Builders of inspection, dicing and bonding machines keep asking us for a sealed linear motor stage: one axis, lying level under the work, carrying a fixture to and fro in clean air. Its own dust has to stay inside and chips have to stay out. Their station layout fixes the travel at 850 mm. It should carry 25 kg at 1 m/s, push the load with 80 N all day and 250 N in bursts, and return to a point within 5 µm either way. The control needs position, a home point and a signal before either end. If the drive loses control at full speed and full load, the stage must catch the carriage itself, with nothing breaking loose. It needn't hold position without power.

Room in the machine is 1,200 long, 180 wide and 100 high, cables aside, and I want it under 22 kg. Air is 5 to 40 °C, and people wipe it with isopropanol. It must take grease without being opened. The frame is flat, with eighteen M6 screws in two rows 90 apart at 120 pitch, and two 6 mm pins 840 apart, in line with one row. The fixture has four M5 screws, 72 along the travel by 100 across, and two 5 mm pins, 30 along and 100 across from each other. The customer brings a 230 V servo drive and a cable chain, whose end bracket takes two M4 screws 44 apart on the carriage's side.

We'll make about 600 a year. We have the usual shop of a motion-equipment maker: machining, grinding, sheet metal, printing, winding, resin casting and clean assembly, with outside suppliers for castings, mouldings, extrusions, stampings, coatings and standard motion parts.

**Design reasoning**

**Fitting motor, guides and seal under 100 mm**

The height decides the layout. The motor with its magnet track takes 42 mm, a size 15 ball guide 28, the plate that joins them 10, and the table 27. Stacked on a 10 mm floor that makes 117. So I put the motor between the two rails and let both end at the same plate: floor at 10, plate from 52 to 62, payload face at 89.

The length adds up from the middle. Each end needs 10 of overrun, half of a 166 plate, 10 of free buffer, a 12 end block and a 3 end plate: 118. Twice that plus 850 gives 1,086.

An ironless motor would have no magnetic pull and no cogging. But it needs magnets on both sides of its coils, 136 against 68, and its coils give up their heat only along one edge. I take an iron core, and let the guides carry the pull.

The core has twelve slots over ten poles of 15 mm, with every second tooth wound. The slots are open and straight, 7.5 wide, so ready-wound coils slip on. Six coils of 180 turns put 12 × 180 × 0.04 = 86 m of wire in the field. At an effective 0.62 T that is 54 N/A, or 118 N at 2.2 A. I allow 25 N for cogging, guides and seal, which leaves 93 N. The peak of 355 N at 8 A is an estimate. Bevelled end teeth, 8 wide, are there to cancel each other's pull. The core is 161 long, so it needs 1,011 of track; 68 magnets give 1,020.

The magnets pull the core down with an estimated 1,330 N, and I design for 2,000. The coil plate, 10 mm of 6061 over 94 mm between the rails, sags 2,000 × 94³ / (48 × 69,000 × 13,800) = 0.04 mm. The magnetic gap is 0.8, of which a stainless foil over the magnets takes 0.2, so 0.6 stays clear before that sag. Each guide block carries about (2,000 + 280) / 4 = 570 N, while size 15 blocks are rated in kilonewtons.

One rail lies against a milled shoulder of the base, and its blocks against a shoulder of the coil plate. The other rail is set parallel by running the slide along it. Two shoulders on each part would fight each other.

**A slot that stays shut**

The payload stands above, so something has to pass through the top. Bellows are the obvious cover. Folding to an eighth of their open length, they need 850 / 7 = 121 mm at each end, and I have 41 between hood and stage end. They would push the length to about 1,246.

Instead, a steel strip 80 wide and 0.1 thick lies still over a 66 slot and overlaps 7 on each side. Magnet strips in the covers hold its edges, so it must be magnetic: hard-rolled 301. Inside the carriage it rises over two lift rollers, between two press rollers, and the table's neck passes beneath. The payload bosses stand on either side. At a 45 mm radius the bending stress is 193,000 × 0.1 / 90 = 214 MPa, which hard 301 bears elastically. The wave acts as its own spring, so the strip needs no tensioner. A brush in each end cap wipes the strip ahead of the rollers.

**Catching 16 joules**

I size the stop for 28 kg of payload and about 4 kg of carriage at 1 m/s: 16 J. A microcellular polyurethane buffer, 10 proud of its groove, should take that in about 6 mm with a peak near 7.7 kN; this needs a drop test.

That force acts 47 above the foot of an L-shaped end block, whose screws sit 22.5 from its heel. They see 7,700 × 47 / 22.5 = 16.1 kN of tension, or 4.0 kN each. Once the block has slipped in its holes, each also takes 1.9 kN of shear, and together these count as √(4.0² + 3 × 1.9²) = 5.2 kN; a stainless M5 yields at 14.2 mm² × 450 MPa = 6.4 kN. The toe, 64.4 wide and 9 thick, sees 194 MPa beside the upright, and the 2 mm fillet raises that at the skin. There is no room for a much thicker toe, since the motor passes 1.2 above it.

The limit sensors trip 6 past the stroke, 4 before the buffer. With 330 N on 29 kg the drive needs about 44 mm to brake from full speed, so a limit can't spare the buffer. Room to brake beyond the stroke would lengthen the stage by some 80 mm, and a drive that has lost control still couldn't be trusted to brake. I keep the short stage.

**How the pieces are made**

The base and side covers are 1,080 long with a constant section, so they are extruded in 6063. Milling the base from plate would remove over two fifths of the metal. The seats of rails and track are milled in one clamping, since their 14 mm step sets the air gap. The covers hook behind pins in the base and come off while it stays bolted down.

Table, coil plate, caps and end blocks are milled from 6061 bar; inside corners keep a cutter's radius. Coil plate and end blocks stay bare, the plate because it takes the carriage's earth screw. The dust cover, magnet foils, flag and sensor brackets are laser-cut 304, bent to a radius of one thickness. The laminations are stamped and interlocked, and slot papers die-cut. The wired core is cast in epoxy under vacuum, which locks the coils and carries their heat into the core. The resin stops below two T-slots, which take tapped steel bars for the core's screws.

I buy guides, magnets, the magnetic scale and 1 µm head, fork sensors, brushes, thermistors and fasteners.

**Order of assembly**

Pins, scale and the datum rail go on the base first, then the loose rail and the blocks. The potted motor is screwed under the coil plate, and this slide goes on the blocks and sets the second rail. Each track plate goes in while the slide stands over the other half; otherwise the magnets would snatch it. End blocks, side covers and the near end plate follow. The cables are fed through the table, which is then screwed down. The strip is laid on and clamped at one end, and the hood presses the wave into it. The tail is pulled with about 3 N and clamped, and the far end plate hides it. Flag, sensors and the base's earth screw come last.

**Against the brief**

- Travel 850: met.
- Room: met, at 1,086 long, 163 wide over sensor bracket and earth screw, and 89 high.
- Mass under 22 kg: met by calculation at 19.2 kg; base 6, track with magnets 3.6, rails 3, carriage about 4, covers and ends the rest.
- Payload 25 kg: met by calculation for a load centred on the table; it is laid out for 280 N.
- Thrust 80 and 250 N: calculated at 93 and about 330 N after losses; to be tested.
- 1 m/s: the motor needs 118 / (3 × 2.2) = 18 V a phase for its thrust, little for a 230 V drive; to be tested under load.
- Return within 5 µm: to be tested; the head resolves 1 µm.
- Position, home and end signals: met, but the limits give no room to brake from full speed. That stays open: the customer must be asked to set travel limits in his control that depend on speed, so that the whole stroke stays usable, and that at full speed start the braking at least 44 mm before the buffer.
- Catching a runaway: not met if the drive goes on pushing, otherwise to be tested. At 1 m/s with the power cut, the end block's screws hold by calculation, but the block may slip 0.25 in its holes and its fillet may yield slightly at the skin, so it must be inspected after any such crash. The same test has to prove the table's two 4 mm pins and four screws, which pass on about 7.7 × 28 / 32 = 6.7 kN from the payload. A drive that goes on pushing brings more energy than the stop is sized for, up to 330 × 0.85 = 280 J more over the whole travel, and the limit signals, 4 mm before the buffer, come too late to cut its power. Before release, the stage needs its own device to cut the motor's power on overspeed or loss of the encoder's signal, and buffers, end blocks and the table's pins and screws sized for the speed reached before that cut takes hold, with 355 N still pushing. The model doesn't have these changes yet: it lacks the device, and its buffers, end blocks, pins and screws are still those for the 16 J stop.
- Dust: to be tested by particle count. The weak spot is the 1 mm gap between carriage and covers, where the strip is lifted.
- Air at 5 to 40 °C: the winding's rise is to be tested; thermistors on all three phases trip at 120 °C.
- Isopropanol: met for nearly all the outside, which is anodised aluminium or stainless steel, and for the sensors' PBT, which it doesn't attack. Not met for the few blackened screws: wiping takes off the oil that keeps them from rusting, so they must become stainless. The cables' jackets have yet to be specified to resist it.
- Grease without opening: met, through a nipple on the table's side and drilled galleries to all four blocks.
- Frame, fixture and cable chain: met, with the given threads and pin holes.
- Volume of 600 a year: the processes chosen suit it, but capacity isn't shown; the hours each stage takes in milling, winding, casting and assembly must be worked out against what the shop has.

design.py (build123d, millimetres) builds the pieces and their assembly, and ends with product, the parts list, where each made piece names the folder of its shop programs. Its other words: bodies: what moves as one, the first standing still; joins: how the copies of a body hold; joints: a tree, each at 0 in the pose drawn; flexible: thin and springy; stops: copies that meet at the end of a range; couples: gears, screws, belts and cables; order: each copy with the way it comes from, and how far; show: about six seconds of the product at work; stands: false if it is held, hung or bolted down; mounted: what a wall, door or bench holds; bends: pressed aside as the other moves; in_place: wound, tied or threaded where it sits; carries: the load of its use; yearly: how many are made in a year; spec: the ratings, loads, sizes and flows of such a product; harnesses: wires and cables with their ends, holds and runs, cut to length. Part 1 of 2:

FILE: design.py
"""Strip-sealed linear motor stage: 140 wide, 850 stroke, iron-core motor between two ball guides."""
from typing import NamedTuple

from build123d import *


UP, DOWN, LEFT, RIGHT, FRONT, BACK = (0, 0, 1), (0, 0, -1), (-1, 0, 0), (1, 0, 0), (0, -1, 0), (0, 1, 0)
BOTH = (-1, 1)
STANDING, HANGING = (Align.CENTER, Align.CENTER, Align.MIN), (Align.CENTER, Align.CENTER, Align.MAX)
PITCH = {2: 0.4, 3: 0.5, 4: 0.7, 5: 0.8, 6: 1}


class Holes(NamedTuple):
    """Like holes in a face that looks toward `out`."""
    at: list
    out: tuple
    d: float
    depth: float
    kind: str = "drill"  # or tap, ream
    blind: bool = False
    head: tuple = ()  # counterbore: diameter, depth
    sink: float = 0  # 90 degree countersink: diameter
    drilled: float = 0  # depth, where the core hole goes on as a passage

    @property
    def pilot(self):
        """Diameter and depth as drilled."""
        under = {"drill": 0, "ream": 0.2, "tap": PITCH.get(self.d)}[self.kind]
        return round(self.d - under, 2), self.drilled or self.depth + self.blind * under * (5 if self.kind == "ream" else 3)


def grid(xs, ys, zs):
    return [(x, y, z) for x in xs for y in ys for z in zs]


def row(count, pitch):
    return [(i - (count - 1) / 2) * pitch for i in range(count)]


def mirrored(half):
    return half + [(-u, *rest) for u, *rest in reversed(half)]


# Body
STROKE, OVERRUN = 850, 10
LENGTH, WIDTH, HEIGHT = STROKE + 236, 140, 70
SIDE, CORNER_R, END_T = WIDTH / 2, 4, 3
END = LENGTH / 2 - END_T
CARRIAGE_X = -9
REACH = STROKE / 2 + OVERRUN
SINK = {2: 4.6, 3: 6.8}

# Base; the side groove takes DIN 562 M3 square nuts
SEAM_Z, GROOVE_Z, GROOVE_MOUTH, GROOVE_W, GROOVE_LIP, GROOVE_DEEP = 12, 7, 3.6, 5.8, 2, 6
FLOOR_Z, FLOOR_Y, LEDGE_Z, LEDGE_Y, DATUM_H = 10, 31, 24, 36, 3  # seats of track and rails
FOOT_Y, FOOT_T, FOOT_PLAY = 56, 5, 0.3  # the side cover's foot lies in a slot
PIN_XS, PIN_Y, PIN_D, PIN_L, HOOK_L = row(5, 240), 60.5, 3, 16, 8  # slid lengthwise, it hooks behind these pins
MOUNT_XS, MOUNT_YS = row(9, 120), row(2, 90)
MOUNT_HOLES = Holes(grid(MOUNT_XS, MOUNT_YS, [0]), DOWN, 6, 12, "tap", True)  # to the machine frame
BASE_DOWELS = Holes(grid(row(2, 840), MOUNT_YS[1:], [0]), DOWN, 6, 8, "ream", True)  # H7 for ISO 2338 pins, under the datum rail
BASE_PIN_HOLES = Holes(grid(PIN_XS, (-PIN_Y, PIN_Y), [0]), DOWN, PIN_D, SEAM_Z)
BASE_EARTH_HOLE = Holes([(END - 40, SIDE, GROOVE_Z)], BACK, 4, 14, "tap", True)

# Side cover, strip and clamp
WALL, SLOT_Y, LIP_W, LIP_T = 2.5, 33, 9, 4.5
SEAL_Y, SEAL_W, SEAL_T = 37.5, 4, 2  # magnet strip in the lip
INSIDE = SIDE - WALL
PORT_Y, PORT_Z = SIDE - CORNER_R, HEIGHT - CORNER_R
COVER_PORTS = [Holes([(s * END, PORT_Y, PORT_Z)], (s, 0, 0), 2, 6, "tap", True) for s in BOTH]
STRIP_W, STRIP_T = 80, 0.1
CLAMP_L, CLAMP_W, CLAMP_T, CLAMP_YS = 82, 15, 3, row(2, 50)
CLAMP_X = (LENGTH - CLAMP_W) / 2
CLAMP_HOLES = Holes(grid([0], CLAMP_YS, [CLAMP_T]), UP, 3.4, CLAMP_T, sink=SINK[3])
STRIP_SLOT = (5.4, 3.4)  # lets the strip be pulled flat
TAIL_X, TAIL_W, TAIL_H, TAIL_R, TAIL_RELIEF = END - 2, 20, 9, 0.5, 2  # a tail turns down behind the far end plate
TAIL_EYE = Holes([(TAIL_X, 0, -5)], RIGHT, 3, STRIP_T)  # takes a spring balance while the clamp is tightened

# Ends, drawn as at +x with x = 0 on the end of the base
END_YS, END_ZS = row(2, 69), (35, 59)
END_HOLES = Holes(grid([END_T], END_YS, END_ZS), RIGHT, 3.4, END_T, sink=SINK[3])
CORNER_HOLES = Holes(grid([END_T], (-PORT_Y, PORT_Y), [PORT_Z]), RIGHT, 2.4, END_T, sink=SINK[2])
STOP_T, STOP_Y, STOP_EAR_Y, STOP_EAR_ZS, STOP_R = 12, SLOT_Y - 0.8, 62, (29, 63.5), 3.2  # end block
TOE_L, TOE_Z, TOE_R = 29, FLOOR_Z + 9, 2  # its toe reaches in under the motor
TAIL_ROOM_W, TAIL_ROOM_H, TAIL_ROOM_DEEP = TAIL_W + 4, TAIL_H + 4, 3.5
BUFFER_L, BUFFER_H, BUFFER_SUNK, BUFFER_Z = 15, 10, 5, 57
CRASH_FORCE = 7700  # the buffer gives 6 as the stop takes 16 J, the rated load at 1 m/s
STOP_END_HOLES = Holes(grid([0], END_YS, END_ZS), RIGHT, 3, STOP_T, "tap")
STOP_TOP_HOLES = Holes(grid([CLAMP_X - END], CLAMP_YS, [HEIGHT]), UP, 3, 8, "tap", True)
TOE_HOLES = Holes(grid([6.5 - TOE_L], row(4, 16), [TOE_Z]), UP, 5.5, TOE_Z - FLOOR_Z, head=(10, 5))
BASE_END_HOLES = Holes([(s * (END + x), y, 0) for s in BOTH for x, y, _ in TOE_HOLES.at], DOWN, 5, FLOOR_Z + 1, "tap")

# Ball guides, ISO 12090-1 size 15
RAIL_Y, RAIL_L, RAIL_W, RAIL_H, RAIL_XS = 47, 1050, 15, 15, row(18, 60)
BLOCK_X, BLOCK_L, BLOCK_W, GUIDE_H, BLOCK_CLEAR, BLOCK_GRID, BLOCK_TAP = 50, 61.4, 34, 28, 4.3, row(2, 26), 5
RAIL_HOLES = Holes(grid(RAIL_XS, [0], [RAIL_H]), UP, 4.5, RAIL_H, head=(7.5, 5.3))
BASE_RAIL_HOLES = Holes(grid(RAIL_XS, (-RAIL_Y, RAIL_Y), [LEDGE_Z]), UP, 4, 12, "tap", True)

# Motor: 12 slots over 10 poles that alternate north and south, every second tooth wound, 54 N/A
POLE, POLES, MAGNET_W, MAGNET_T, AIR_GAP = 15, 34, 12, 4, 0.8
TRACK_L, TRACK_W, TRACK_T, TRACK_GAP = POLE * POLES, 60, 5.4, 0.6
SEAT_W, RIB_H = MAGNET_W + 0.1, 0.4  # ribs between the magnets' seats keep the pole pitch
FOIL_T, FOIL_LEG = 0.2, 3.4  # track cover
TRACK_XS = row(2, TRACK_L)
TRACK_HOLES = Holes(grid([x + POLE / 2 for x in row(6, 90)], row(2, 49), [TRACK_T]), UP, 4.5, TRACK_T)  # off centre, so a plate fits one way round only
BASE_TRACK_HOLES = Holes([(at + x, y, 0) for at in TRACK_XS for x, y, _ in TRACK_HOLES.at], DOWN, 4, FLOOR_Z + 1, "tap")
SLOTS, TOOTH, STACK, SLOT_DEEP = 12, 5, 40, 23
SLOT_PITCH = POLE * 10 / SLOTS
END_TOOTH, END_BEVEL = 8, (4, 1.5)  # the bevelled end teeth cancel each other's pull; the slots leave 5 N of cogging
SLOT_W, CORE_L = SLOT_PITCH - TOOTH, SLOTS * SLOT_PITCH - TOOTH + 2 * END_TOOTH
CORE_Z, PLATE_Z = FLOOR_Z + TRACK_T + MAGNET_T + AIR_GAP, LEDGE_Z + GUIDE_H
CORE_H = PLATE_Z - CORE_Z
LINER_T, LINER_L = 0.25, STACK + 1
COIL_XS, COIL_BUILD, COIL_H, COIL_LIFT = row(6, 2 * SLOT_PITCH), 6.5, 20.5, 2
EYE_W, EYE_L, EYE_R = TOOTH + 2 * LINER_T + 0.3, STACK + 2, 0.8
INSULATOR_T, INSULATOR_H = 0.75, SLOT_DEEP + 1  # paper on both ends of each wound tooth keeps the end turns off the iron
INSULATORS_AT = grid(COIL_XS, row(2, STACK + INSULATOR_T), [0])
TURNS, WIRE_D, AMPS, THRUST, PEAK_THRUST = 180, 0.8, 2.2, 118, 355  # the peak takes 8 A
COIL_TOP = CORE_Z + COIL_LIFT + COIL_H
LANE_YS, LANE_Z = (22.5, 24.5, 26.5), COIL_TOP + 0.7  # the leads of U, V and W lie on the end turns, in the resin
THERMISTOR, THERMISTORS_AT = (6, 3, 1.6), grid(COIL_XS[3:], LANE_YS[:1], [COIL_TOP])  # one on each phase
BAR_XS, BAR_YS, BAR_W, BAR_T, BAR_LIP, BAR_SLOT_H = row(2, 100), row(3, 15), 8, 4, 1, 4.4
POT_L, POT_W, POT_H = CORE_L + 4, 59, CORE_H - BAR_LIP - BAR_SLOT_H - 0.2  # the resin stays below the bars' T-slots
BAR_HOLES = Holes(grid([0], BAR_YS, [BAR_T]), UP, 4, BAR_T, "tap")

# Encoder
SCALE_Y, SCALE_W, SCALE_T, READ_GAP = 60.5, 10, 1.4, 0.4
HEAD_X, HEAD_L, HEAD_W, HEAD_H = -2, 32, 10, 24
HANGER_X, HANGER_L, HANGER_W, HANGER_H, HANGER_XS = -8, 20, 20, 10, row(2, 11)
HEAD_Z, HANGER_Y, HANGER_Z = LEDGE_Z + SCALE_T + READ_GAP, SCALE_Y - (HEAD_W + HANGER_W) / 2, PLATE_Z - HANGER_H
HANGER_TOP_HOLES = Holes(grid(HANGER_XS, [-5], [HANGER_H]), UP, 3, HANGER_H, "tap")
HANGER_SIDE_HOLES = Holes(grid(HANGER_XS, [HANGER_W / 2], [4]), BACK, 3, 7, "tap", True)
HEAD_HOLES = Holes([(HANGER_X + x - HEAD_X, HEAD_W / 2, HANGER_Z + z - HEAD_Z) for x, _, z in HANGER_SIDE_HOLES.at], BACK, 3.4, HEAD_W, head=(6, 3.5))

# Table, z = 0 on the coil plate
PLATE_L, PLATE_W, PLATE_T, PLATE_R = 2 * (END - STOP_T + BUFFER_SUNK - BUFFER_L - REACH), 130, 10, 3  # coil plate
RIDGE_Y, RIDGE_L, RIDGE_W = RAIL_Y - BLOCK_W / 2, 154, 3  # the blocks of the datum rail bear on this shoulder
TABLE_Z = PLATE_Z + PLATE_T
TABLE_L, TABLE_W, TABLE_H, BOSS_W = 90, 116, 27, 14
TABLE_Y, NECK_H, DECK_H = TABLE_W / 2, HEIGHT + 1 - TABLE_Z, 25
WINDOW_X, WINDOW_Z, WINDOW_W, WINDOW_H, WINDOW_DEEP, NIPPLE_X = 9, 14.5, 12, 9, 12, -2
WINDOW_R = 2.2  # the window's corners keep the cutter's radius
CAP_YS, CAP_SCREW_Z = row(2, 90), 9
PAYLOAD_HOLES = Holes(grid(row(2, 72), row(2, 100), [TABLE_H]), UP, 5, 10, "tap", True)
PAYLOAD_DOWELS = Holes([(s * 15, s * 50, TABLE_H) for s in BOTH], UP, 5, 6, "ream", True)  # H7 for ISO 2338 pins
BOSS_RECESSES = Holes(grid([18.5], (-47.5, -54.5), [TABLE_H]), UP, 5, 1, blind=True)
CLIP_HOLES = Holes(grid((-28, -19), [-TABLE_Y], [23]), FRONT, 3, 3.5, "tap", True)
CHAIN_HOLES = Holes(grid(row(2, 44), [TABLE_Y], [22]), BACK, 4, 8, "tap", True)  # for the end of the user's cable chain

# Inside of the table: the strip's channel, rollers, wiring well and grease way
NECK_W, CHANNEL_W, BRIDGE_L, BRIDGE_H, APRON_H, BAY_R = 63, STRIP_W + 2, 43, 18.5, 11, 4.2
WELL_Y, WELL_L, WELL_W, WELL_H, WELL_R = 12.5, 37, 32, 17, 4.2  # its roof keeps the leads from the strip
ROLLER_D, ROLLER_L, ROLLER_BORE, ROLLER_BEVEL, LIFT_X, LIFT_Z, PRESS_X = 8, STRIP_W + 1, 3.3, 0.3, 29, 15.5, 63
AXLE_D, AXLE_L, AXLE_SCREW_L = 3.2, 105, 4  # held between two set screws, it pushes out to either side
GREASE_X, GREASE_Y = 24, 27
TABLE_HOLES = Holes(grid(row(2, 77), row(2, 46), [APRON_H]), UP, 5.5, APRON_H, head=(10, 5.2))
TABLE_DOWELS = Holes([(x, 0, 0) for x, y, _ in TABLE_HOLES.at if y > 0], DOWN, 4, 7, "ream", True)
TABLE_END_HOLES = [Holes(grid([s * TABLE_L / 2], CAP_YS, [NECK_H + CAP_SCREW_Z]), (s, 0, 0), 3, 7.5, "tap", True) for s in BOTH]
TABLE_AXLE_HOLES = [Holes(grid((-LIFT_X, LIFT_X), [s * TABLE_Y], [LIFT_Z]), (0, s, 0), 4, 7, "tap", True, drilled=TABLE_Y - CHANNEL_W / 2 + 1) for s in BOTH]
NIPPLE_HOLE = Holes([(NIPPLE_X, -TABLE_Y, WINDOW_Z)], FRONT, 4, 7, "tap", True, drilled=TABLE_Y - GREASE_Y + 1.5)
GREASE_DROP = Holes([(NIPPLE_X, -GREASE_Y, 0)], DOWN, 2.5, WINDOW_Z, blind=True)

# Three flying leads leave by the table's far side, clamped between a saddle and a strap
SADDLE_L, SADDLE_W, SADDLE_H, SADDLE_Z, STRAP_L, STRAP_T, SQUEEZE = 48, 8, 7, 16.2, 34, 1.5, 0.3
JACKET_Y, SADDLE_Y, FLYING_Y = WELL_Y + WELL_W / 2 - 4, TABLE_Y + SADDLE_W / 2, SIDE + 12
CABLES = {name: (x, SQUEEZE - d / 2, d) for name, x, d in (("encoder", -13, 4), ("thermistor", 0, 3), ("motor", 12, 6))}  # x, z under the strap, diameter
SADDLE_HOLES = Holes(grid(row(2, 40), [SADDLE_W / 2], [-SADDLE_H / 2]), BACK, 3.4, SADDLE_W)
STRAP_HOLES = Holes(grid(row(2, 11), [0], [STRAP_T]), UP, 3.4, STRAP_T)
SADDLE_TOP_HOLES = Holes([(x, y, 0) for x, y, _ in STRAP_HOLES.at], UP, 3, SADDLE_H, "tap")
TABLE_SADDLE_HOLES = Holes([(x, TABLE_Y, SADDLE_Z + z) for x, _, z in SADDLE_HOLES.at], BACK, 3, 9, "tap", True)
CABLE_BORES = {name: Holes([(x, TABLE_Y, SADDLE_Z + z)], BACK, d + 0.5, TABLE_Y - WELL_Y - WELL_W / 2 + 1) for name, (x, z, d) in CABLES.items()}

# Flag; its corners are bends of one thickness in radius
FLAG_X, FLAG_W, FLAG_T, FLAG_OUT, FLAG_ARM_Z, FLAG_TIP_Z = -27, 8, 1.5, 21, 72, 27
FLAG_FOOT_XS, FLAG_FOOT_ZS = (-7, 17), (3.5, 10.5)
FLAG_HOLES = Holes(grid((4, 13), [-FLAG_T], [7]), FRONT, 3.4, FLAG_T)
TABLE_FLAG_HOLES = Holes([(FLAG_X + x, -TABLE_Y, FLAG_ARM_Z + z - TABLE_Z) for x, _, z in FLAG_HOLES.at], FRONT, 3, 6, "tap", True)

# Coil plate
BLOCK_XS, BLOCK_YS = ([s * middle + at for s in BOTH for at in BLOCK_GRID] for middle in (BLOCK_X, RAIL_Y))
PLATE_BLOCK_HOLES = Holes(grid(BLOCK_XS, BLOCK_YS, [PLATE_T]), UP, 4.5, PLATE_T, head=(8, 4.2))
PLATE_CORE_HOLES = Holes(grid(BAR_XS, BAR_YS, [PLATE_T]), UP, 4.5, PLATE_T, head=(8, 5))
PLATE_TABLE_HOLES = Holes([(x, y, PLATE_T) for x, y, _ in TABLE_HOLES.at], UP, 5, PLATE_T, "tap")
PLATE_DOWELS = Holes([(x, y, PLATE_T) for x, y, _ in TABLE_DOWELS.at], UP, 4, 6.5, "ream", True)
PLATE_HANGER_HOLES = Holes([(HANGER_X + x, HANGER_Y + y, PLATE_T) for x, y, _ in HANGER_TOP_HOLES.at], UP, 3.4, PLATE_T, head=(6, 3.5))
PLATE_EARTH_HOLE, WASHER_T, LUG_T = Holes([(-13, 23, PLATE_T)], UP, 4, PLATE_T, "tap"), 0.5, 0.8
ORING_BORE, ORING_CORD = 2.5, 1.5
ORING_SEAT = (6, 0.8 * ORING_CORD)
PLATE_GREASE_INLET = Holes([(NIPPLE_X, -GREASE_Y, PLATE_T)], UP, 2.5, PLATE_T / 2, blind=True, head=ORING_SEAT)
PLATE_GREASE_OUTLETS = Holes(grid((-GREASE_X, GREASE_X), (-RAIL_Y, RAIL_Y), [0]), DOWN, 2.5, PLATE_T / 2, blind=True, head=ORING_SEAT)
TRUNK_Y = BAR_YS[0] / 2  # drilled and plugged grease galleries: a feed, two branches and the trunk between them
GALLERIES = [Holes(grid(xs, [y], [PLATE_T / 2]), out, 4, 6.5, "tap", True, drilled=length + 2) for xs, y, out, length in (
    ([NIPPLE_X], -PLATE_W / 2, FRONT, PLATE_W / 2 + TRUNK_Y),
    ((-GREASE_X, GREASE_X), -PLATE_W / 2, FRONT, PLATE_W / 2 + RAIL_Y),
    ([-PLATE_L / 2], TRUNK_Y, LEFT, PLATE_L / 2 + GREASE_X))]
PASS_X, PASS_Y, PASS_L, PASS_W = 9, 21, 18, 36  # window for the leads

# End cap, x = 0 on the table's end, and dust cover
CAP_L, CAP_W, CAP_H, CAP_BEVEL, SHEET_T, SKIRT_H, NOTCH_PLAY = 32, 113.2, DECK_H - NECK_H, 0.8, 1, 8, 0.3
CAP_WALL, CAP_R, WIPER_X, WIPER_T, WIPER_L, WIPER_DEEP = 7.5, 3.2, 27.5, 3, STRIP_W, 12
CAP_Z, HOOD_L = TABLE_Z + NECK_H, TABLE_L + 2 * CAP_L
BRUSH_T, BRUSH_BACK_H, BRISTLE_T, BRISTLE_BEND = 2.8, 6, 1, 0.5  # the brush seats on its groove's roof, and the strip bends its bristles
PRESS_GAP = 0.8  # so that the press roller never nips the strip against the covers
PRESS_Z = HEIGHT + STRIP_T + PRESS_GAP + ROLLER_D / 2
CAP_HOLES = Holes(grid([CAP_L], CAP_YS, [CAP_SCREW_Z]), RIGHT, 3.4, CAP_L, head=(6, 3.2))
WIPER_HOLES = Holes(grid([CAP_L], row(2, 74), [8]), RIGHT, 3, CAP_L - WIPER_X - WIPER_T / 2, "tap")
STUD_HOLES = Holes(grid([9], row(2, 100), [0]), DOWN, 3.8, CAP_H, head=(10, 5))
STUD_L, STUD_RELIEFS = 16, Holes([(x, y, CAP_H) for x, y, _ in STUD_HOLES.at], UP, 6, 1.5, blind=True)  # for flange and weld
CAP_AXLE_HOLES = [Holes([(PRESS_X - TABLE_L / 2, s * CAP_W / 2, PRESS_Z - CAP_Z)], (0, s, 0), 4, 7, "tap", True, drilled=(CAP_W - CHANNEL_W) / 2 + 1) for s in BOTH]

# Pulled with about 3 N, the strip springs up under the press rollers and arches over the lift rollers
WAVE_R, WAVE = 45, {PRESS_X: 0, LIFT_X: 12, 0: 15.1}  # radius; height at each distance from the carriage's middle
STRIP_PATH = [(-END, 0), *[(CARRIAGE_X + x, WAVE[abs(x)]) for x in (-PRESS_X, -LIFT_X, 0, LIFT_X, PRESS_X)], (END, 0)]

# Sensor brackets, y = 0 on the side of the base; their corners are bends too
BRACKET_T, BRACKET_OUT, BRACKET_FOOT_Z, SHELF_Z, GUARD_Z = 1.5, 18, 2.5, 19, 29.5
LONG_X, LONG_L, SHORT_X, SHORT_L = -448, 60, 407, 36
SENSOR_XS = (FLAG_X - REACH, -434, FLAG_X + REACH)  # limit, home, limit; a limit trips half a flag before the buffer
SENSOR_Y = -(TABLE_Y + FLAG_OUT - FLAG_T / 2)
COLLAR_D, COLLAR_H = 5.7, 2  # the sensor's socket reaches through the shelf
SENSOR_HOLES, CLINCH_D = Holes(grid(row(2, 16), [0], [3]), UP, 3.4, 3), 4.2


def bracket_holes(middle, length):
    """Clearance holes of the leg; holes of the shelf for clinch nuts and for leads."""
    xs = [x - middle for x in SENSOR_XS if abs(x - middle) < length / 2]
    return (Holes(grid(row(2, length - 20), [-BRACKET_T], [GROOVE_Z]), FRONT, 3.4, BRACKET_T),
            Holes(grid([at + x for at in xs for x, _, _ in SENSOR_HOLES.at], [SENSOR_Y + SIDE], [SHELF_Z]), UP, CLINCH_D, BRACKET_T),
            Holes(grid(xs, [SENSOR_Y + SIDE], [SHELF_Z]), UP, COLLAR_D + 0.3, BRACKET_T))


# Sections: corners as (y, z, radius)
def groove(r):
    lower = [(SIDE, GROOVE_MOUTH), (SIDE - GROOVE_LIP, GROOVE_MOUTH), (SIDE - GROOVE_LIP, GROOVE_W), (SIDE - GROOVE_DEEP, GROOVE_W)]
    return [(y, GROOVE_Z - w / 2, r) for y, w in lower] + [(y, GROOVE_Z + w / 2, r) for y, w in reversed(lower)]


def base_section(stock=0):
    """`stock` lies on the faces that are milled after extrusion."""
    back, edge, roof = FOOT_Y - FOOT_PLAY, INSIDE - FOOT_PLAY, SEAM_Z + FOOT_T + FOOT_PLAY
    flank = [(SIDE, -stock, 0), *groove(0.4), (SIDE, SEAM_Z, 0.4), (back, SEAM_Z, 0.5), (back, roof, 1), (edge, roof, 1), (edge, LEDGE_Z + stock, 0)]
    floor = [(LEDGE_Y, FLOOR_Z - 1, 1), (FLOOR_Y, FLOOR_Z - 1, 0.5), (FLOOR_Y, FLOOR_Z + stock, 0)]
    y, z = RAIL_Y - RAIL_W / 2 + stock, LEDGE_Z + DATUM_H
    datum = [(y, LEDGE_Z + stock, 0), (y, z, 0), (LEDGE_Y, z, 0.5)]
    return flank + datum + floor + [(-y, z, r) for y, z, r in reversed(flank + [(LEDGE_Y, LEDGE_Z + stock, 0)] + floor)]


SEAL_YS = (SEAL_Y + SEAL_W / 2 + 0.1, SEAL_Y - SEAL_W / 2 - 0.1)
COVER_SECTION = [
    (FOOT_Y, SEAM_Z, 0.5), (SIDE, SEAM_Z, 0.4), (SIDE, HEIGHT, CORNER_R),
    (SEAL_YS[0], HEIGHT, 0), (SEAL_YS[0], HEIGHT - SEAL_T, 0), (SEAL_YS[1], HEIGHT - SEAL_T, 0), (SEAL_YS[1], HEIGHT, 0),
    (SLOT_Y, HEIGHT, 0.5), (SLOT_Y, HEIGHT - LIP_T, 0.5), (SLOT_Y + LIP_W, HEIGHT - LIP_T, 0.5), (SLOT_Y + LIP_W, HEIGHT - WALL, 1),
    (INSIDE - 6, HEIGHT - WALL, 2), (INSIDE, HEIGHT - WALL - 6, 2), (INSIDE, SEAM_Z + FOOT_T, 1), (FOOT_Y, SEAM_Z + FOOT_T, 0.5)]
END_PLATE_OUTLINE = mirrored([(SIDE, 0, 1), *groove(0), (SIDE, HEIGHT, CORNER_R)])
STOP_OUTLINE = mirrored([(STOP_Y, FLOOR_Z, 1), (STOP_Y, STOP_EAR_ZS[0], 2 * STOP_R), (STOP_EAR_Y, STOP_EAR_ZS[0], 1),
                         (STOP_EAR_Y, STOP_EAR_ZS[1], 1), (STOP_Y, STOP_EAR_ZS[1], STOP_R), (STOP_Y, HEIGHT, 0.5)])


def hook(x):
    """The L-shaped notch in the cover's foot for the pin at x."""
    r, way_in, tip = (PIN_D + FOOT_PLAY) / 2, x - HOOK_L, FOOT_Y - 4
    return [(u, v, 1.6) for u, v in ((way_in - PIN_D, tip), (way_in + PIN_D, tip), (way_in + PIN_D, PIN_Y - r),
                                     (x + PIN_D, PIN_Y - r), (x + PIN_D, PIN_Y + r), (way_in - PIN_D, PIN_Y + r))]


def profile(corners):
    with BuildLine() as line:
        FilletPolyline([c[:2] for c in corners], radius=[c[2] for c in corners], close=True)
    return Face(Wire(line.edges()))


def places(holes, sunk=0):
    """Where the heads of screws bear in these holes."""
    down = sunk + (holes.head[1] if holes.head else 0)
    return [Plane(p, z_dir=holes.out).location * Pos(0, 0, -down) for p in holes.at]


def drill(*patterns):
    for holes in patterns:
        with Locations([Plane(p, z_dir=holes.out) for p in holes.at]):
            for d, depth in filter(None, [(holes.d, holes.depth), holes.blind and holes.pilot, holes.head]):
                Cylinder(d / 2, depth, align=HANGING, mode=Mode.SUBTRACT)
            if holes.sink:
                Cone(0, holes.sink / 2, holes.sink / 2, align=HANGING, mode=Mode.SUBTRACT)


def make_base():
    with BuildPart() as base:
        with BuildSketch(Plane.YZ):
            add(profile(base_section()))
        extrude(amount=END, both=True)
        drill(MOUNT_HOLES, BASE_DOWELS, BASE_END_HOLES, BASE_RAIL_HOLES, BASE_TRACK_HOLES, BASE_PIN_HOLES, BASE_EARTH_HOLE)
    return base.part


def make_side_cover():
    with BuildPart() as cover:
        with BuildSketch(Plane.YZ):
            add(profile(COVER_SECTION))
        extrude(amount=END, both=True)
        with BuildSketch(Plane.XY.offset(SEAM_Z)):
            add([profile(hook(x)) for x in PIN_XS])
        extrude(amount=FOOT_T, mode=Mode.SUBTRACT)
        drill(*COVER_PORTS)
    return cover.part


def make_end_block():
    with BuildPart() as block:
        with BuildSketch(Plane.YZ):
            add(profile(STOP_OUTLINE))
        extrude(amount=-TOE_L)
        with BuildSketch(Plane.XZ):
            add(profile([(-TOE_L, TOE_Z, 0), (-STOP_T, TOE_Z, TOE_R), (-STOP_T, HEIGHT, 0), (-TOE_L, HEIGHT, 0)]))
            with Locations((-STOP_T, BUFFER_Z)):
                Rectangle(2 * BUFFER_SUNK, BUFFER_H)
        extrude(amount=STOP_EAR_Y, both=True, mode=Mode.SUBTRACT)
        with BuildSketch(Plane.YZ):
            with Locations((0, HEIGHT)):
                RectangleRounded(TAIL_ROOM_W, 2 * TAIL_ROOM_H, STOP_R)
        extrude(amount=-TAIL_ROOM_DEEP, mode=Mode.SUBTRACT)
        drill(STOP_END_HOLES, STOP_TOP_HOLES, TOE_HOLES)
    return block.part


def make_buffer():
    return make_slab(BUFFER_L, 2 * STOP_EAR_Y, BUFFER_H)


def make_end_plate():
    with BuildPart() as plate:
        with BuildSketch(Plane.YZ):
            add(profile(END_PLATE_OUTLINE))
        extrude(amount=END_T)
        drill(END_HOLES, CORNER_HOLES)
    return plate.part


def make_strip():
    """Flat when free; drawn as the rollers spring it."""
    t, root = STRIP_T, TAIL_X - TAIL_RELIEF
    with BuildPart() as strip:
        with BuildLine(Plane.XZ.shift_origin((0, 0, STRIP_T / 2))):
            FilletPolyline(STRIP_PATH, radius=WAVE_R)
        with BuildSketch(Plane((-END, 0, STRIP_T / 2), x_dir=BACK, z_dir=RIGHT)):
            Rectangle(STRIP_W, STRIP_T)
        sweep()
        with BuildSketch():
            with Locations(grid((-CLAMP_X, CLAMP_X), CLAMP_YS, [0])):
                SlotOverall(*STRIP_SLOT)
            with Locations((root, 0)):
                Rectangle(END - root, TAIL_W + 2 * TAIL_RELIEF, align=(Align.MIN, Align.CENTER))
        extrude(amount=t, mode=Mode.SUBTRACT)
        with BuildSketch(Plane.XZ):
            add(profile([(root, 0, 0), (TAIL_X - t, 0, TAIL_R), (TAIL_X - t, -TAIL_H, 0), (TAIL_X, -TAIL_H, 0), (TAIL_X, t, TAIL_R + t), (root, t, 0)]))
        extrude(amount=TAIL_W / 2, both=True)
        drill(TAIL_EYE)
    return strip.part


def make_strip_clamp():
    with BuildPart() as clamp:
        Box(CLAMP_W, CLAMP_L, CLAMP_T, align=STANDING)
        drill(CLAMP_HOLES)
    return clamp.part


def make_track_plate():
    with BuildPart() as plate:
        Box(TRACK_L - TRACK_GAP, TRACK_W, TRACK_T + RIB_H, align=STANDING)
        with Locations(grid(row(POLES, POLE), [0], [TRACK_T])):
            Box(SEAT_W, TRACK_W, RIB_H, align=STANDING, mode=Mode.SUBTRACT)
        drill(TRACK_HOLES)
    return plate.part


def make_track_cover():
    y, t = STACK / 2 + FOIL_T, FOIL_T
    with BuildPart() as cover:
        with BuildSketch(Plane.YZ):
            add(profile(mirrored([(y, 0, t), (y, -FOIL_LEG, 0), (y + t, -FOIL_LEG, 0), (y + t, t, 2 * t)])))
        extrude(amount=(TRACK_L - TRACK_GAP) / 2, both=True)
    return cover.part


def make_core():
    with BuildPart() as core:
        with BuildSketch(Plane.XZ):
            Polygon(mirrored([(CORE_L / 2 - END_BEVEL[0], 0), (CORE_L / 2, END_BEVEL[1]), (CORE_L / 2, CORE_H)]), align=None)
            with GridLocations(SLOT_PITCH, 0, SLOTS, 1):
                Rectangle(SLOT_W, SLOT_DEEP, align=STANDING[1:], mode=Mode.SUBTRACT)
            with Locations([(x, CORE_H - BAR_LIP) for x in BAR_XS]):
                Rectangle(BAR_W + 0.2, BAR_SLOT_H, align=HANGING[1:], mode=Mode.SUBTRACT)
                Rectangle(PLATE_CORE_HOLES.d, BAR_LIP, align=STANDING[1:], mode=Mode.SUBTRACT)
        extrude(amount=STACK / 2, both=True)
    return core.part


def make_core_bar():
    with BuildPart() as bar:
        Box(BAR_W, STACK, BAR_T, align=STANDING)
        drill(BAR_HOLES)
    return bar.part


def make_slot_liner():
    x, t = SLOT_W / 2, LINER_T
    with BuildPart() as liner:
        with BuildSketch(Plane.XZ):
            add(profile(mirrored([(x - t, SLOT_DEEP - t, t), (x - t, 0, 0), (x, 0, 0), (x, SLOT_DEEP, 2 * t)])))
        extrude(amount=LINER_L / 2, both=True)
    return liner.part


def make_end_insulator():
    return make_slab(TOOTH, INSULATOR_T, INSULATOR_H)


def make_coil():
    with BuildPart() as coil:
        with BuildSketch():
            RectangleRounded(EYE_W + 2 * COIL_BUILD, EYE_L + 2 * COIL_BUILD, EYE_R + COIL_BUILD)
            RectangleRounded(EYE_W, EYE_L, EYE_R, mode=Mode.SUBTRACT)
        extrude(amount=COIL_H)
    return coil.part


def make_potting():
    coil, insulator = make_coil(), make_end_insulator()
    with BuildPart() as resin:  # the films that the vacuum draws into slots, eyes and bevels, and the room of the leads, are left out
        with BuildSketch():
            RectangleRounded(POT_L, POT_W, 3)
            Rectangle(CORE_L, STACK, mode=Mode.SUBTRACT)
        extrude(amount=POT_H)
        with Locations(grid(COIL_XS, [0], [COIL_LIFT])):
            add(coil, mode=Mode.SUBTRACT)
            Box(EYE_W, EYE_L, COIL_H, align=STANDING, mode=Mode.SUBTRACT)
        Box(CORE_L - 2 * END_TOOTH, LINER_L, SLOT_DEEP, align=STANDING, mode=Mode.SUBTRACT)
        with Locations(INSULATORS_AT):
            add(insulator, mode=Mode.SUBTRACT)
        with Locations([(x, y, z - CORE_Z) for x, y, z in THERMISTORS_AT]):
            Box(*THERMISTOR, align=STANDING, mode=Mode.SUBTRACT)
    return resin.part


def make_coil_plate():
    with BuildPart() as plate:
        with BuildSketch():
            RectangleRounded(PLATE_L, PLATE_W, PLATE_R)
        extrude(amount=PLATE_T)
        with Locations((0, RIDGE_Y - RIDGE_W / 2)):
            Box(RIDGE_L, RIDGE_W, DATUM_H, align=HANGING)
        with BuildSketch(Plane((PASS_X, PASS_Y, 0))):
            RectangleRounded(PASS_L, PASS_W, WELL_R)
        extrude(amount=PLATE_T, both=True, mode=Mode.SUBTRACT)
        drill(PLATE_BLOCK_HOLES, PLATE_CORE_HOLES, PLATE_TABLE_HOLES, PLATE_DOWELS, PLATE_HANGER_HOLES, PLATE_EARTH_HOLE)
        drill(PLATE_GREASE_INLET, PLATE_GREASE_OUTLETS, *GALLERIES)
    return plate.part


def make_encoder_hanger():
    with BuildPart() as hanger:
        Box(HANGER_L, HANGER_W, HANGER_H, align=STANDING)
        drill(HANGER_TOP_HOLES, HANGER_SIDE_HOLES)
    return hanger.part


def make_table():
    with BuildPart() as table:
        with BuildSketch(Plane.YZ):
            Polygon(mirrored([(NECK_W / 2, 0), (NECK_W / 2, NECK_H), (TABLE_Y, NECK_H), (TABLE_Y, TABLE_H), (TABLE_Y - BOSS_W, TABLE_H),
                              (TABLE_Y - BOSS_W, DECK_H), (CHANNEL_W / 2, DECK_H), (CHANNEL_W / 2, BRIDGE_H)]), align=None)
        extrude(amount=TABLE_L / 2, both=True)
        with BuildSketch(Plane.XY.offset(APRON_H)):
            with GridLocations(TABLE_L, 0, 2, 1):
                RectangleRounded(TABLE_L - BRIDGE_L, CHANNEL_W, BAY_R)
        extrude(amount=BRIDGE_H - APRON_H, mode=Mode.SUBTRACT)
        with BuildSketch(Plane((0, WELL_Y, 0))):
            RectangleRounded(WELL_L, WELL_W, WELL_R)
        extrude(amount=WELL_H, mode=Mode.SUBTRACT)
        with BuildSketch(Plane((WINDOW_X, -TABLE_Y, WINDOW_Z), x_dir=RIGHT, z_dir=FRONT)):
            RectangleRounded(WINDOW_W, WINDOW_H, WINDOW_R)
        extrude(amount=-WINDOW_DEEP, mode=Mode.SUBTRACT)
        drill(PAYLOAD_HOLES, PAYLOAD_DOWELS, BOSS_RECESSES, TABLE_HOLES, TABLE_DOWELS, *TABLE_END_HOLES, *TABLE_AXLE_HOLES)
        drill(GREASE_DROP, NIPPLE_HOLE, TABLE_FLAG_HOLES, CLIP_HOLES, *CABLE_BORES.values(), TABLE_SADDLE_HOLES, CHAIN_HOLES)
    return table.part


def make_cable_saddle():
    with BuildPart() as saddle:
        with BuildSketch(Plane.XZ):
            Rectangle(SADDLE_L, SADDLE_H, align=HANGING[1:])
            for x, z, d in CABLES.values():
                SlotCenterPoint((x, 0), (x, z), d, mode=Mode.SUBTRACT)
        extrude(amount=SADDLE_W / 2, both=True)
        drill(SADDLE_HOLES, SADDLE_TOP_HOLES)
    return saddle.part


def make_cable_strap():
    with BuildPart() as strap:
        Box(STRAP_L, SADDLE_W, STRAP_T, align=STANDING)
        fillet(strap.edges().filter_by(Axis.Z), STRAP_T)
        drill(STRAP_HOLES)
    return strap.part


def make_end_cap():
    with BuildPart() as cap:
        with BuildSketch():
            Rectangle(CAP_L, CAP_W, align=(Align.MIN, Align.CENTER))
            RectangleRounded(2 * (CAP_L - CAP_WALL), CHANNEL_W, CAP_R, mode=Mode.SUBTRACT)
        extrude(amount=CAP_H)
        top = cap.edges().filter_by(Axis.X).group_by(Axis.Z)[-1].sort_by(Axis.Y)
        chamfer([top[0], top[-1]], CAP_BEVEL)
        with BuildSketch():
            with Locations((WIPER_X, 0)):
                SlotCenterToCenter(WIPER_L, WIPER_T, rotation=90)
        extrude(amount=WIPER_DEEP, mode=Mode.SUBTRACT)
        drill(CAP_HOLES, WIPER_HOLES, STUD_HOLES, STUD_RELIEFS, *CAP_AXLE_HOLES)
    return cap.part


def make_dust_cover():
    y, t = TABLE_Y, SHEET_T  # the skirts turn down over a bend radius
    with BuildPart() as cover:
        with BuildSketch(Plane.YZ):
            add(profile(mirrored([(y - t, 0, t), (y - t, t - SKIRT_H, 0), (y, t - SKIRT_H, 0), (y, t, 2 * t)])))
        extrude(amount=HOOD_L / 2, both=True)
        with GridLocations(0, TABLE_W, 1, 2):
            Box(TABLE_L + 2 * NOTCH_PLAY, 2 * (BOSS_W + NOTCH_PLAY), 2 * SKIRT_H, mode=Mode.SUBTRACT)
    return cover.part


def make_roller():
    with BuildPart() as roller:
        Cylinder(ROLLER_D / 2, ROLLER_L)
        chamfer(roller.edges().filter_by(GeomType.CIRCLE), ROLLER_BEVEL)
        Hole(ROLLER_BORE / 2)
    return roller.part


def make_roller_axle():
    with BuildPart() as axle:
        Cylinder(AXLE_D / 2, AXLE_L)
    return axle.part


def make_flag():
    t, out, tip = FLAG_T, -FLAG_OUT, FLAG_TIP_Z - FLAG_ARM_Z
    (left, right), (low, high) = FLAG_FOOT_XS, FLAG_FOOT_ZS
    with BuildPart() as flag:
        with BuildSketch(Plane.YZ):
            add(profile([(0, 3 * t, 0), (-t, 3 * t, 0), (-t, t, t), (out, t, 2 * t), (out, tip, 0), (out + t, tip, 0), (out + t, 0, t), (0, 0, 2 * t)]))
        extrude(amount=FLAG_W / 2, both=True)
        with BuildSketch(Plane.XZ):
            with Locations((left, low)):
                RectangleRounded(right - left, high - low, t, align=Align.MIN)
        extrude(amount=t)
        drill(FLAG_HOLES)
    return flag.part


def bracket(middle, length):
    t, out = BRACKET_T, -BRACKET_OUT
    with BuildPart() as zed:
        with BuildSketch(Plane.YZ):
            add(profile([(0, BRACKET_FOOT_Z, 0), (0, SHELF_Z, 2 * t), (out + t, SHELF_Z, t), (out + t, GUARD_Z, 0),
                         (out, GUARD_Z, 0), (out, SHELF_Z - t, 2 * t), (-t, SHELF_Z - t, t), (-t, BRACKET_FOOT_Z, 0)]))
        extrude(amount=length / 2, both=True)
        drill(*bracket_holes(middle, length))
    return zed.part


def make_long_bracket():
    return bracket(LONG_X, LONG_L)


def make_short_bracket():
    return bracket(SHORT_X, SHORT_L)


# Bought parts
def make_slab(length, width, height):
    with BuildPart() as slab:
        Box(length, width, height, align=STANDING)
    return slab.part


def rail_section(play=0):
    y = RAIL_W / 2 + play
    return mirrored([(y, 0), (y, 4.5), (y - 2, 6.5), (y - 2, 9), (y, 11), (y, RAIL_H - 1.5 + play), (y - 1.5, RAIL_H + play)])


def make_rail():
    with BuildPart() as rail:
        with BuildSketch(Plane.YZ):
            Polygon(rail_section(), align=None)
        extrude(amount=RAIL_L / 2, both=True)
        drill(RAIL_HOLES)
    return rail.part


def make_guide_block():
    with BuildPart() as block:
        with BuildSketch(Plane.YZ):
            with Locations((0, BLOCK_CLEAR)):
                Rectangle(BLOCK_W, GUIDE_H - BLOCK_CLEAR, align=STANDING[1:])
            Polygon(rail_section(0.03), align=None, mode=Mode.SUBTRACT)
        extrude(amount=BLOCK_L / 2, both=True)
        drill(Holes(grid(BLOCK_GRID, BLOCK_GRID, [GUIDE_H]), UP, 4, BLOCK_TAP, "tap", True))
        drill(Holes(grid(row(2, 2 * (BLOCK_X - GREASE_X)), [0], [GUIDE_H]), UP, 2.5, GUIDE_H - RAIL_H))
    return block.part


def make_encoder_head():
    with BuildPart() as head:
        Box(HEAD_L, HEAD_W, HEAD_H, align=STANDING)
        drill(HEAD_HOLES)
    return head.part


def make_sensor():
    """Slotted photoelectric switch, 5 mm gap."""
    with BuildPart() as sensor:
        with BuildSketch(Plane.XZ):
            add(profile(mirrored([(11.5, 0, 0), (11.5, 3, 0.5), (4, 3, 0), (4, 15, 2)])))
        extrude(amount=6.5, both=True)
        with Locations((0, 0, 6)):
            Box(8, 5, 9, align=STANDING, mode=Mode.SUBTRACT)
        with Locations((0, 0, -COLLAR_H)):
            Cylinder(COLLAR_D / 2, COLLAR_H, align=STANDING)
            Box(2.9, 4.1, 2.6, align=STANDING, mode=Mode.SUBTRACT)
        drill(SENSOR_HOLES)
    return sensor.part


def make_wiper():
    with BuildPart() as brush:
        Box(BRUSH_T, WIPER_L, BRUSH_BACK_H, align=HANGING)
        Box(BRISTLE_T, WIPER_L, CAP_Z + WIPER_DEEP - HEIGHT - STRIP_T + BRISTLE_BEND, align=HANGING)
    return brush.part


def make_nipple():
    with BuildPart() as nipple:
        with BuildSketch():
            RegularPolygon(3, 6, major_radius=False)
        extrude(amount=3)
        Cylinder(2, 5, align=HANGING)
        Cylinder(1.7, 6, align=STANDING)
        with Locations((0, 0, 6.5)):
            Sphere(2.4)
        Hole(0.6)
    return nipple.part


def make_pin(d, length):
    with BuildPart() as pin:
        Cylinder(d / 2, length, align=STANDING)
        chamfer(pin.edges().filter_by(GeomType.CIRCLE), d / 10)
    return pin.part


def make_grooved_pin():
    with BuildPart() as pin:
        add(make_pin(PIN_D, PIN_L))
        with Locations((0, 0, PIN_L / 2)):
            Cone(PIN_D / 2, PIN_D / 2 + 0.04, PIN_L / 2 - 1, align=STANDING)
    return pin.part


def make_stud():
    with BuildPart() as stud:
        Cylinder(1.5, STUD_L, align=HANGING)
        Cylinder(4.5 / 2, 1, align=HANGING)
    return stud.part


def make_clinch_nut():
    with BuildPart() as nut:
        Cylinder(6.3 / 2, 1.5, align=STANDING)
        Cylinder(CLINCH_D / 2, 0.9, align=HANGING)
        Hole(1.5)
    return nut.part


def make_nut(sides, height):
    with BuildPart() as nut:
        with BuildSketch():
            RegularPolygon(5.5 / 2, sides, major_radius=False, rotation=90 - 180 / sides)
            Circle(1.5, mode=Mode.SUBTRACT)
        extrude(amount=height)
    return nut.part


def make_lock_washer():
    with BuildPart() as washer:
        Cylinder(4, WASHER_T, align=STANDING)
        Hole(4.3 / 2)
    return washer.part


def make_screw(name):
    standard, size = name.split(" M")
    d, length = map(int, size.split("x"))
    with BuildPart() as screw:
        Cylinder(d / 2, length, align=HANGING)
        if standard == "ISO4762":
            Cylinder((1.5 * d + 1) / 2, d, align=STANDING)
        elif standard == "ISO7380":
            Cylinder(0.95 * d, 0.55 * d, align=STANDING)
            fillet(screw.edges().sort_by(Axis.Z)[-1], 0.45 * d)
        elif standard == "ISO10642":
            Cone(d / 2, 1.12 * d, 0.62 * d, align=HANGING)
        with BuildSketch(screw.faces().sort_by(Axis.Z)[-1]):
            RegularPolygon(d * {"ISO4762": 0.4, "ISO4026": 0.25}.get(standard, 0.33), 6, major_radius=False)
        extrude(amount=-0.4 * d, mode=Mode.SUBTRACT)
    return screw.part


# Places
CARRIAGE = Pos(CARRIAGE_X, 0, 0)
CORE, PLATE, TABLE = (CARRIAGE * Pos(0, 0, z) for z in (CORE_Z, PLATE_Z, TABLE_Z))
TURNED = (Rot(0, 0, 180), Rot(0, 0, 0))
ENDS = [turn * Pos(END, 0, 0) for turn in TURNED]
CLAMPS = [Pos(s * CLAMP_X, 0, HEIGHT + STRIP_T) for s in BOTH]
RAILS = [Pos(0, s * RAIL_Y, LEDGE_Z) for s in BOTH]
TRACKS = [Pos(x, 0, FLOOR_Z) for x in TRACK_XS]
CAPS = [CARRIAGE * turn * Pos(TABLE_L / 2, 0, CAP_Z) for turn in TURNED]
AXLES = [(CARRIAGE_X + s * x, 0, z) for x, z in ((LIFT_X, TABLE_Z + LIFT_Z), (PRESS_X, PRESS_Z)) for s in BOTH]
HEAD = CARRIAGE * Pos(HEAD_X, SCALE_Y, HEAD_Z)
FLAG = CARRIAGE * Pos(FLAG_X, -TABLE_Y, FLAG_ARM_Z)
SADDLE = TABLE * Pos(0, SADDLE_Y, SADDLE_Z)
EARTHS = [PLATE * places(PLATE_EARTH_HOLE)[0], places(BASE_EARTH_HOLE)[0]]
SENSORS = [Pos(x, SENSOR_Y, SHELF_Z) for x in SENSOR_XS]
NUT_XS = [middle + x for middle, length in ((LONG_X, LONG_L), (SHORT_X, SHORT_L)) for x, _, _ in bracket_holes(middle, length)[0].at]
SCREWS = {"Rail screw": "ISO4762 M4x20", "Track screw": "ISO4762 M4x14", "End block screw": "ISO4762 M5x12", "Axle screw": f"ISO4026 M4x{AXLE_SCREW_L}",
          "End plate screw": "ISO10642 M3x8", "Corner screw": "ISO10642 M2x8", "Clamp screw": "ISO10642 M3x10", "Saddle screw": "ISO7380 M3x16", "Strap screw": "ISO7380 M3x8",
          "Block screw": "ISO4762 M4x10", "Core screw": "ISO4762 M4x10", "Hanger screw": "ISO4762 M3x12", "Head screw": "ISO4762 M3x12",
          "Earth screw": "ISO4762 M4x14", "Gallery plug": "ISO4026 M4x5", "Table screw": "ISO4762 M5x16", "Cap screw": "ISO4762 M3x35",
          "Wiper screw": "ISO4026 M3x3", "Flag screw": "ISO7380 M3x6", "Bracket screw": "ISO7380 M3x6", "Sensor screw": "ISO7380 M3x6"}

if __name__ == "__main__":
    screw = {name: make_screw(size) for name, size in SCREWS.items()}
    cover, end_block, end_plate, clamp, track = make_side_cover(), make_end_block(), make_end_plate(), make_strip_clamp(), make_track_plate()
    bar, liner, coil, cap, roller, wiper = make_core_bar(), make_slot_liner(), make_coil(), make_end_cap(), make_roller(), make_wiper()
    rail, block, buffer, sensor, nut = make_rail(), make_guide_block(), make_buffer(), make_sensor(), make_nut(6, 2.4)
    foil, axle, square_nut, insulator = make_track_cover(), make_roller_axle(), make_nut(4, 1.8), make_end_insulator()
    magnet, seal = make_slab(MAGNET_W, STACK, MAGNET_T), make_slab(2 * END, SEAL_W, SEAL_T)
    pin, dowel, stud, clinch, washer = make_grooved_pin(), make_pin(4, 12), make_stud(), make_clinch_nut(), make_lock_washer()
    oring = Torus((ORING_BORE + ORING_CORD) / 2, ORING_CORD / 2)
    assembly = Compound(children=[
        Location() * make_base(),  # Base-1
        *[at * rail for at in RAILS],  # Rail
        *[at * p * screw["Rail screw"] for at in RAILS for p in places(RAIL_HOLES)],  # Rail screw
        *[at * track for at in TRACKS],  # Track plate
        *[at * Pos(x, 0, TRACK_T) * magnet for at in TRACKS for x in row(POLES, POLE)],  # Track magnet
        *[at * Pos(0, 0, TRACK_T + MAGNET_T) * foil for at in TRACKS],  # Track cover
        *[at * p * screw["Track screw"] for at in TRACKS for p in places(TRACK_HOLES)],  # Track screw
        Pos(HEAD_X, SCALE_Y, LEDGE_Z) * make_slab(2 * (REACH + HEAD_L), SCALE_W, SCALE_T),  # Scale tape-1
        *[turn * cover for turn in TURNED],  # Side cover
        *[p * pin for p in places(BASE_PIN_HOLES, PIN_L + 0.5)],  # Cover pin

        *[Pos(0, s * SEAL_Y, HEIGHT - SEAL_T) * seal for s in BOTH],  # Edge magnet
        *[at * end_block for at in ENDS],  # End block
        *[at * p * screw["End block screw"] for at in ENDS for p in places(TOE_HOLES)],  # End block screw
        *[at * Pos(BUFFER_SUNK - STOP_T - BUFFER_L / 2, 0, BUFFER_Z - BUFFER_H / 2) * buffer for at in ENDS],  # Buffer
        *[at * end_plate for at in ENDS],  # End plate
        *[at * p * screw["End plate screw"] for at in ENDS for p in places(END_HOLES, 0.04)],  # End plate screw
        *[at * p * screw["Corner screw"] for at in ENDS for p in places(CORNER_HOLES, 0.06)],  # Corner screw
        Pos(0, 0, HEIGHT) * make_strip(),  # Strip-1
        *[at * clamp for at in CLAMPS],  # Strip clamp
        *[at * p * screw["Clamp screw"] for at in CLAMPS for p in places(CLAMP_HOLES, 0.04)],  # Clamp screw
        Pos(LONG_X, -SIDE, 0) * make_long_bracket(),  # Long bracket-1
        Pos(SHORT_X, -SIDE, 0) * make_short_bracket(),  # Short bracket-1
        *[Pos(x, GROOVE_LIP - SIDE, GROOVE_Z) * Rot(-90, 0, 0) * square_nut for x in NUT_XS],  # Groove nut
        *[Pos(x, -SIDE - BRACKET_T, GROOVE_Z) * Rot(90, 0, 0) * screw["Bracket screw"] for x in NUT_XS],  # Bracket screw
        *[at * Pos(x, 0, -BRACKET_T) * Rot(180, 0, 0) * clinch for at in SENSORS for x, _, _ in SENSOR_HOLES.at],  # Sensor nut
        *[at * sensor for at in SENSORS],  # Sensor
        *[at * p * screw["Sensor screw"] for at in SENSORS for p in places(SENSOR_HOLES)],  # Sensor screw
        *[CARRIAGE * at * Pos(s * BLOCK_X, 0, 0) * block for at in RAILS for s in BOTH],  # Guide block
        CORE * make_core(),  # Core-1
        *[CORE * Pos(x, 0, CORE_H - BAR_LIP - BAR_T) * bar for x in BAR_XS],  # Core bar
        *[CORE * Pos(x, 0, 0) * liner for x in row(SLOTS, SLOT_PITCH)],  # Slot liner
        *[CORE * Pos(at) * insulator for at in INSULATORS_AT],  # End insulator
        *[CORE * Pos(x, 0, COIL_LIFT) * Rot(0, 0, turn) * coil for x, turn in zip(COIL_XS, (0, 180, 0) * 2)],  # Coil
        *[CARRIAGE * Pos(at) * make_slab(*THERMISTOR) for at in THERMISTORS_AT],  # Thermistor
        CORE * make_potting(),  # Potting-1
        PLATE * make_coil_plate(),  # Coil plate-1
        *[PLATE * p * screw["Core screw"] for p in places(PLATE_CORE_HOLES)],  # Core screw
        *[PLATE * p * screw["Block screw"] for p in places(PLATE_BLOCK_HOLES)],  # Block screw
        *[PLATE * p * screw["Gallery plug"] for holes in GALLERIES for p in places(holes)],  # Gallery plug
        *[PLATE * p * oring for holes in (PLATE_GREASE_OUTLETS, PLATE_GREASE_INLET) for p in places(holes, -ORING_SEAT[1] / 2)],  # Grease O-ring
        *[at * washer for at in EARTHS],  # Earth lock washer
        *[at * Pos(0, 0, WASHER_T + LUG_T) * screw["Earth screw"] for at in EARTHS],  # Earth screw
        CARRIAGE * Pos(HANGER_X, HANGER_Y, HANGER_Z) * make_encoder_hanger(),  # Encoder hanger-1
        *[PLATE * p * screw["Hanger screw"] for p in places(PLATE_HANGER_HOLES)],  # Hanger screw
        HEAD * make_encoder_head(),  # Encoder head-1
        *[HEAD * p * screw["Head screw"] for p in places(HEAD_HOLES)],  # Head screw
        *[PLATE * p * dowel for p in places(PLATE_DOWELS, 6)],  # Table dowel
        TABLE * make_table(),  # Table-1
        *[TABLE * p * screw["Table screw"] for p in places(TABLE_HOLES)],  # Table screw
        SADDLE * make_cable_saddle(),  # Cable saddle-1
        *[SADDLE * p * screw["Saddle screw"] for p in places(SADDLE_HOLES)],  # Saddle screw
        SADDLE * make_cable_strap(),  # Cable strap-1
        *[SADDLE * p * screw["Strap screw"] for p in places(STRAP_HOLES)],  # Strap screw
        TABLE * places(NIPPLE_HOLE)[0] * make_nipple(),  # Grease nipple-1
        *[Pos(at) * Rot(90, 0, 0) * roller for at in AXLES],  # Roller
        *[Pos(at) * Rot(90, 0, 0) * axle for at in AXLES],  # Roller axle
        *[Pos(at) * Rot(-90 * s, 0, 0) * Pos(0, 0, AXLE_L / 2 + AXLE_SCREW_L) * screw["Axle screw"] for at in AXLES for s in BOTH],  # Axle screw
        *[at * cap for at in CAPS],  # End cap
        *[at * p * screw["Cap screw"] for at in CAPS for p in places(CAP_HOLES)],  # Cap screw
        *[at * Pos(WIPER_X - (WIPER_T - BRUSH_T) / 2, 0, WIPER_DEEP) * wiper for at in CAPS],  # Wiper
        *[at * p * screw["Wiper screw"] for at in CAPS for p in places(WIPER_HOLES)],  # Wiper screw
        TABLE * Pos(0, 0, DECK_H) * make_dust_cover(),  # Dust cover-1
        *[at * p * stud for at in CAPS for p in places(STUD_RELIEFS)],  # Cover stud
        *[at * p * nut for at in CAPS for p in places(STUD_HOLES)],  # Cover nut
        FLAG * make_flag(),  # Flag-1
        *[FLAG * p * screw["Flag screw"] for p in places(FLAG_HOLES)],  # Flag screw
    ])
    assembly.locate(Rot(0, 0, 90))  # drawn along x, the stage stands along y


def stood(x, y, z):
    return [-y, x, z]


def riding(x, y, z):
    return stood(CARRIAGE_X + x, y, z)


def copies(name, last, first=1, step=1):
    return [f"{name}-{i}" for i in range(first, last + 1, step)]


def made(name, material, finish, **more):
    return {name: {"folder": name.lower().replace(" ", "_"), "material": material, "finish": finish, **more}}


def male(d, start, stop):
    return [{"male": True, "d": d, "pitch": PITCH[d], "from": [0, 0, start], "to": [0, 0, stop]}]


def put(what, way=UP, travel=40, **more):
    return {"put": [what] if isinstance(what, str) else what, "from": stood(*way), "travel": travel, **more}


def axle_steps(i):
    return put(f"Roller axle-{i}", FRONT, TABLE_W), put(f"Axle screw-{2 * i - 1}", FRONT), put(f"Axle screw-{2 * i}", BACK)


def group(name, first, *steps):
    return {"group": name, "steps": [put(first), *steps]}


GUIDE = f"profile rail ball guide size 15, {RAIL_L} long, two preloaded blocks"
SILVER, DARK = "#cdd0d3 anodised aluminium", "#4a4b4d anodised aluminium"
TRAVEL = [-REACH - CARRIAGE_X, REACH - CARRIAGE_X]
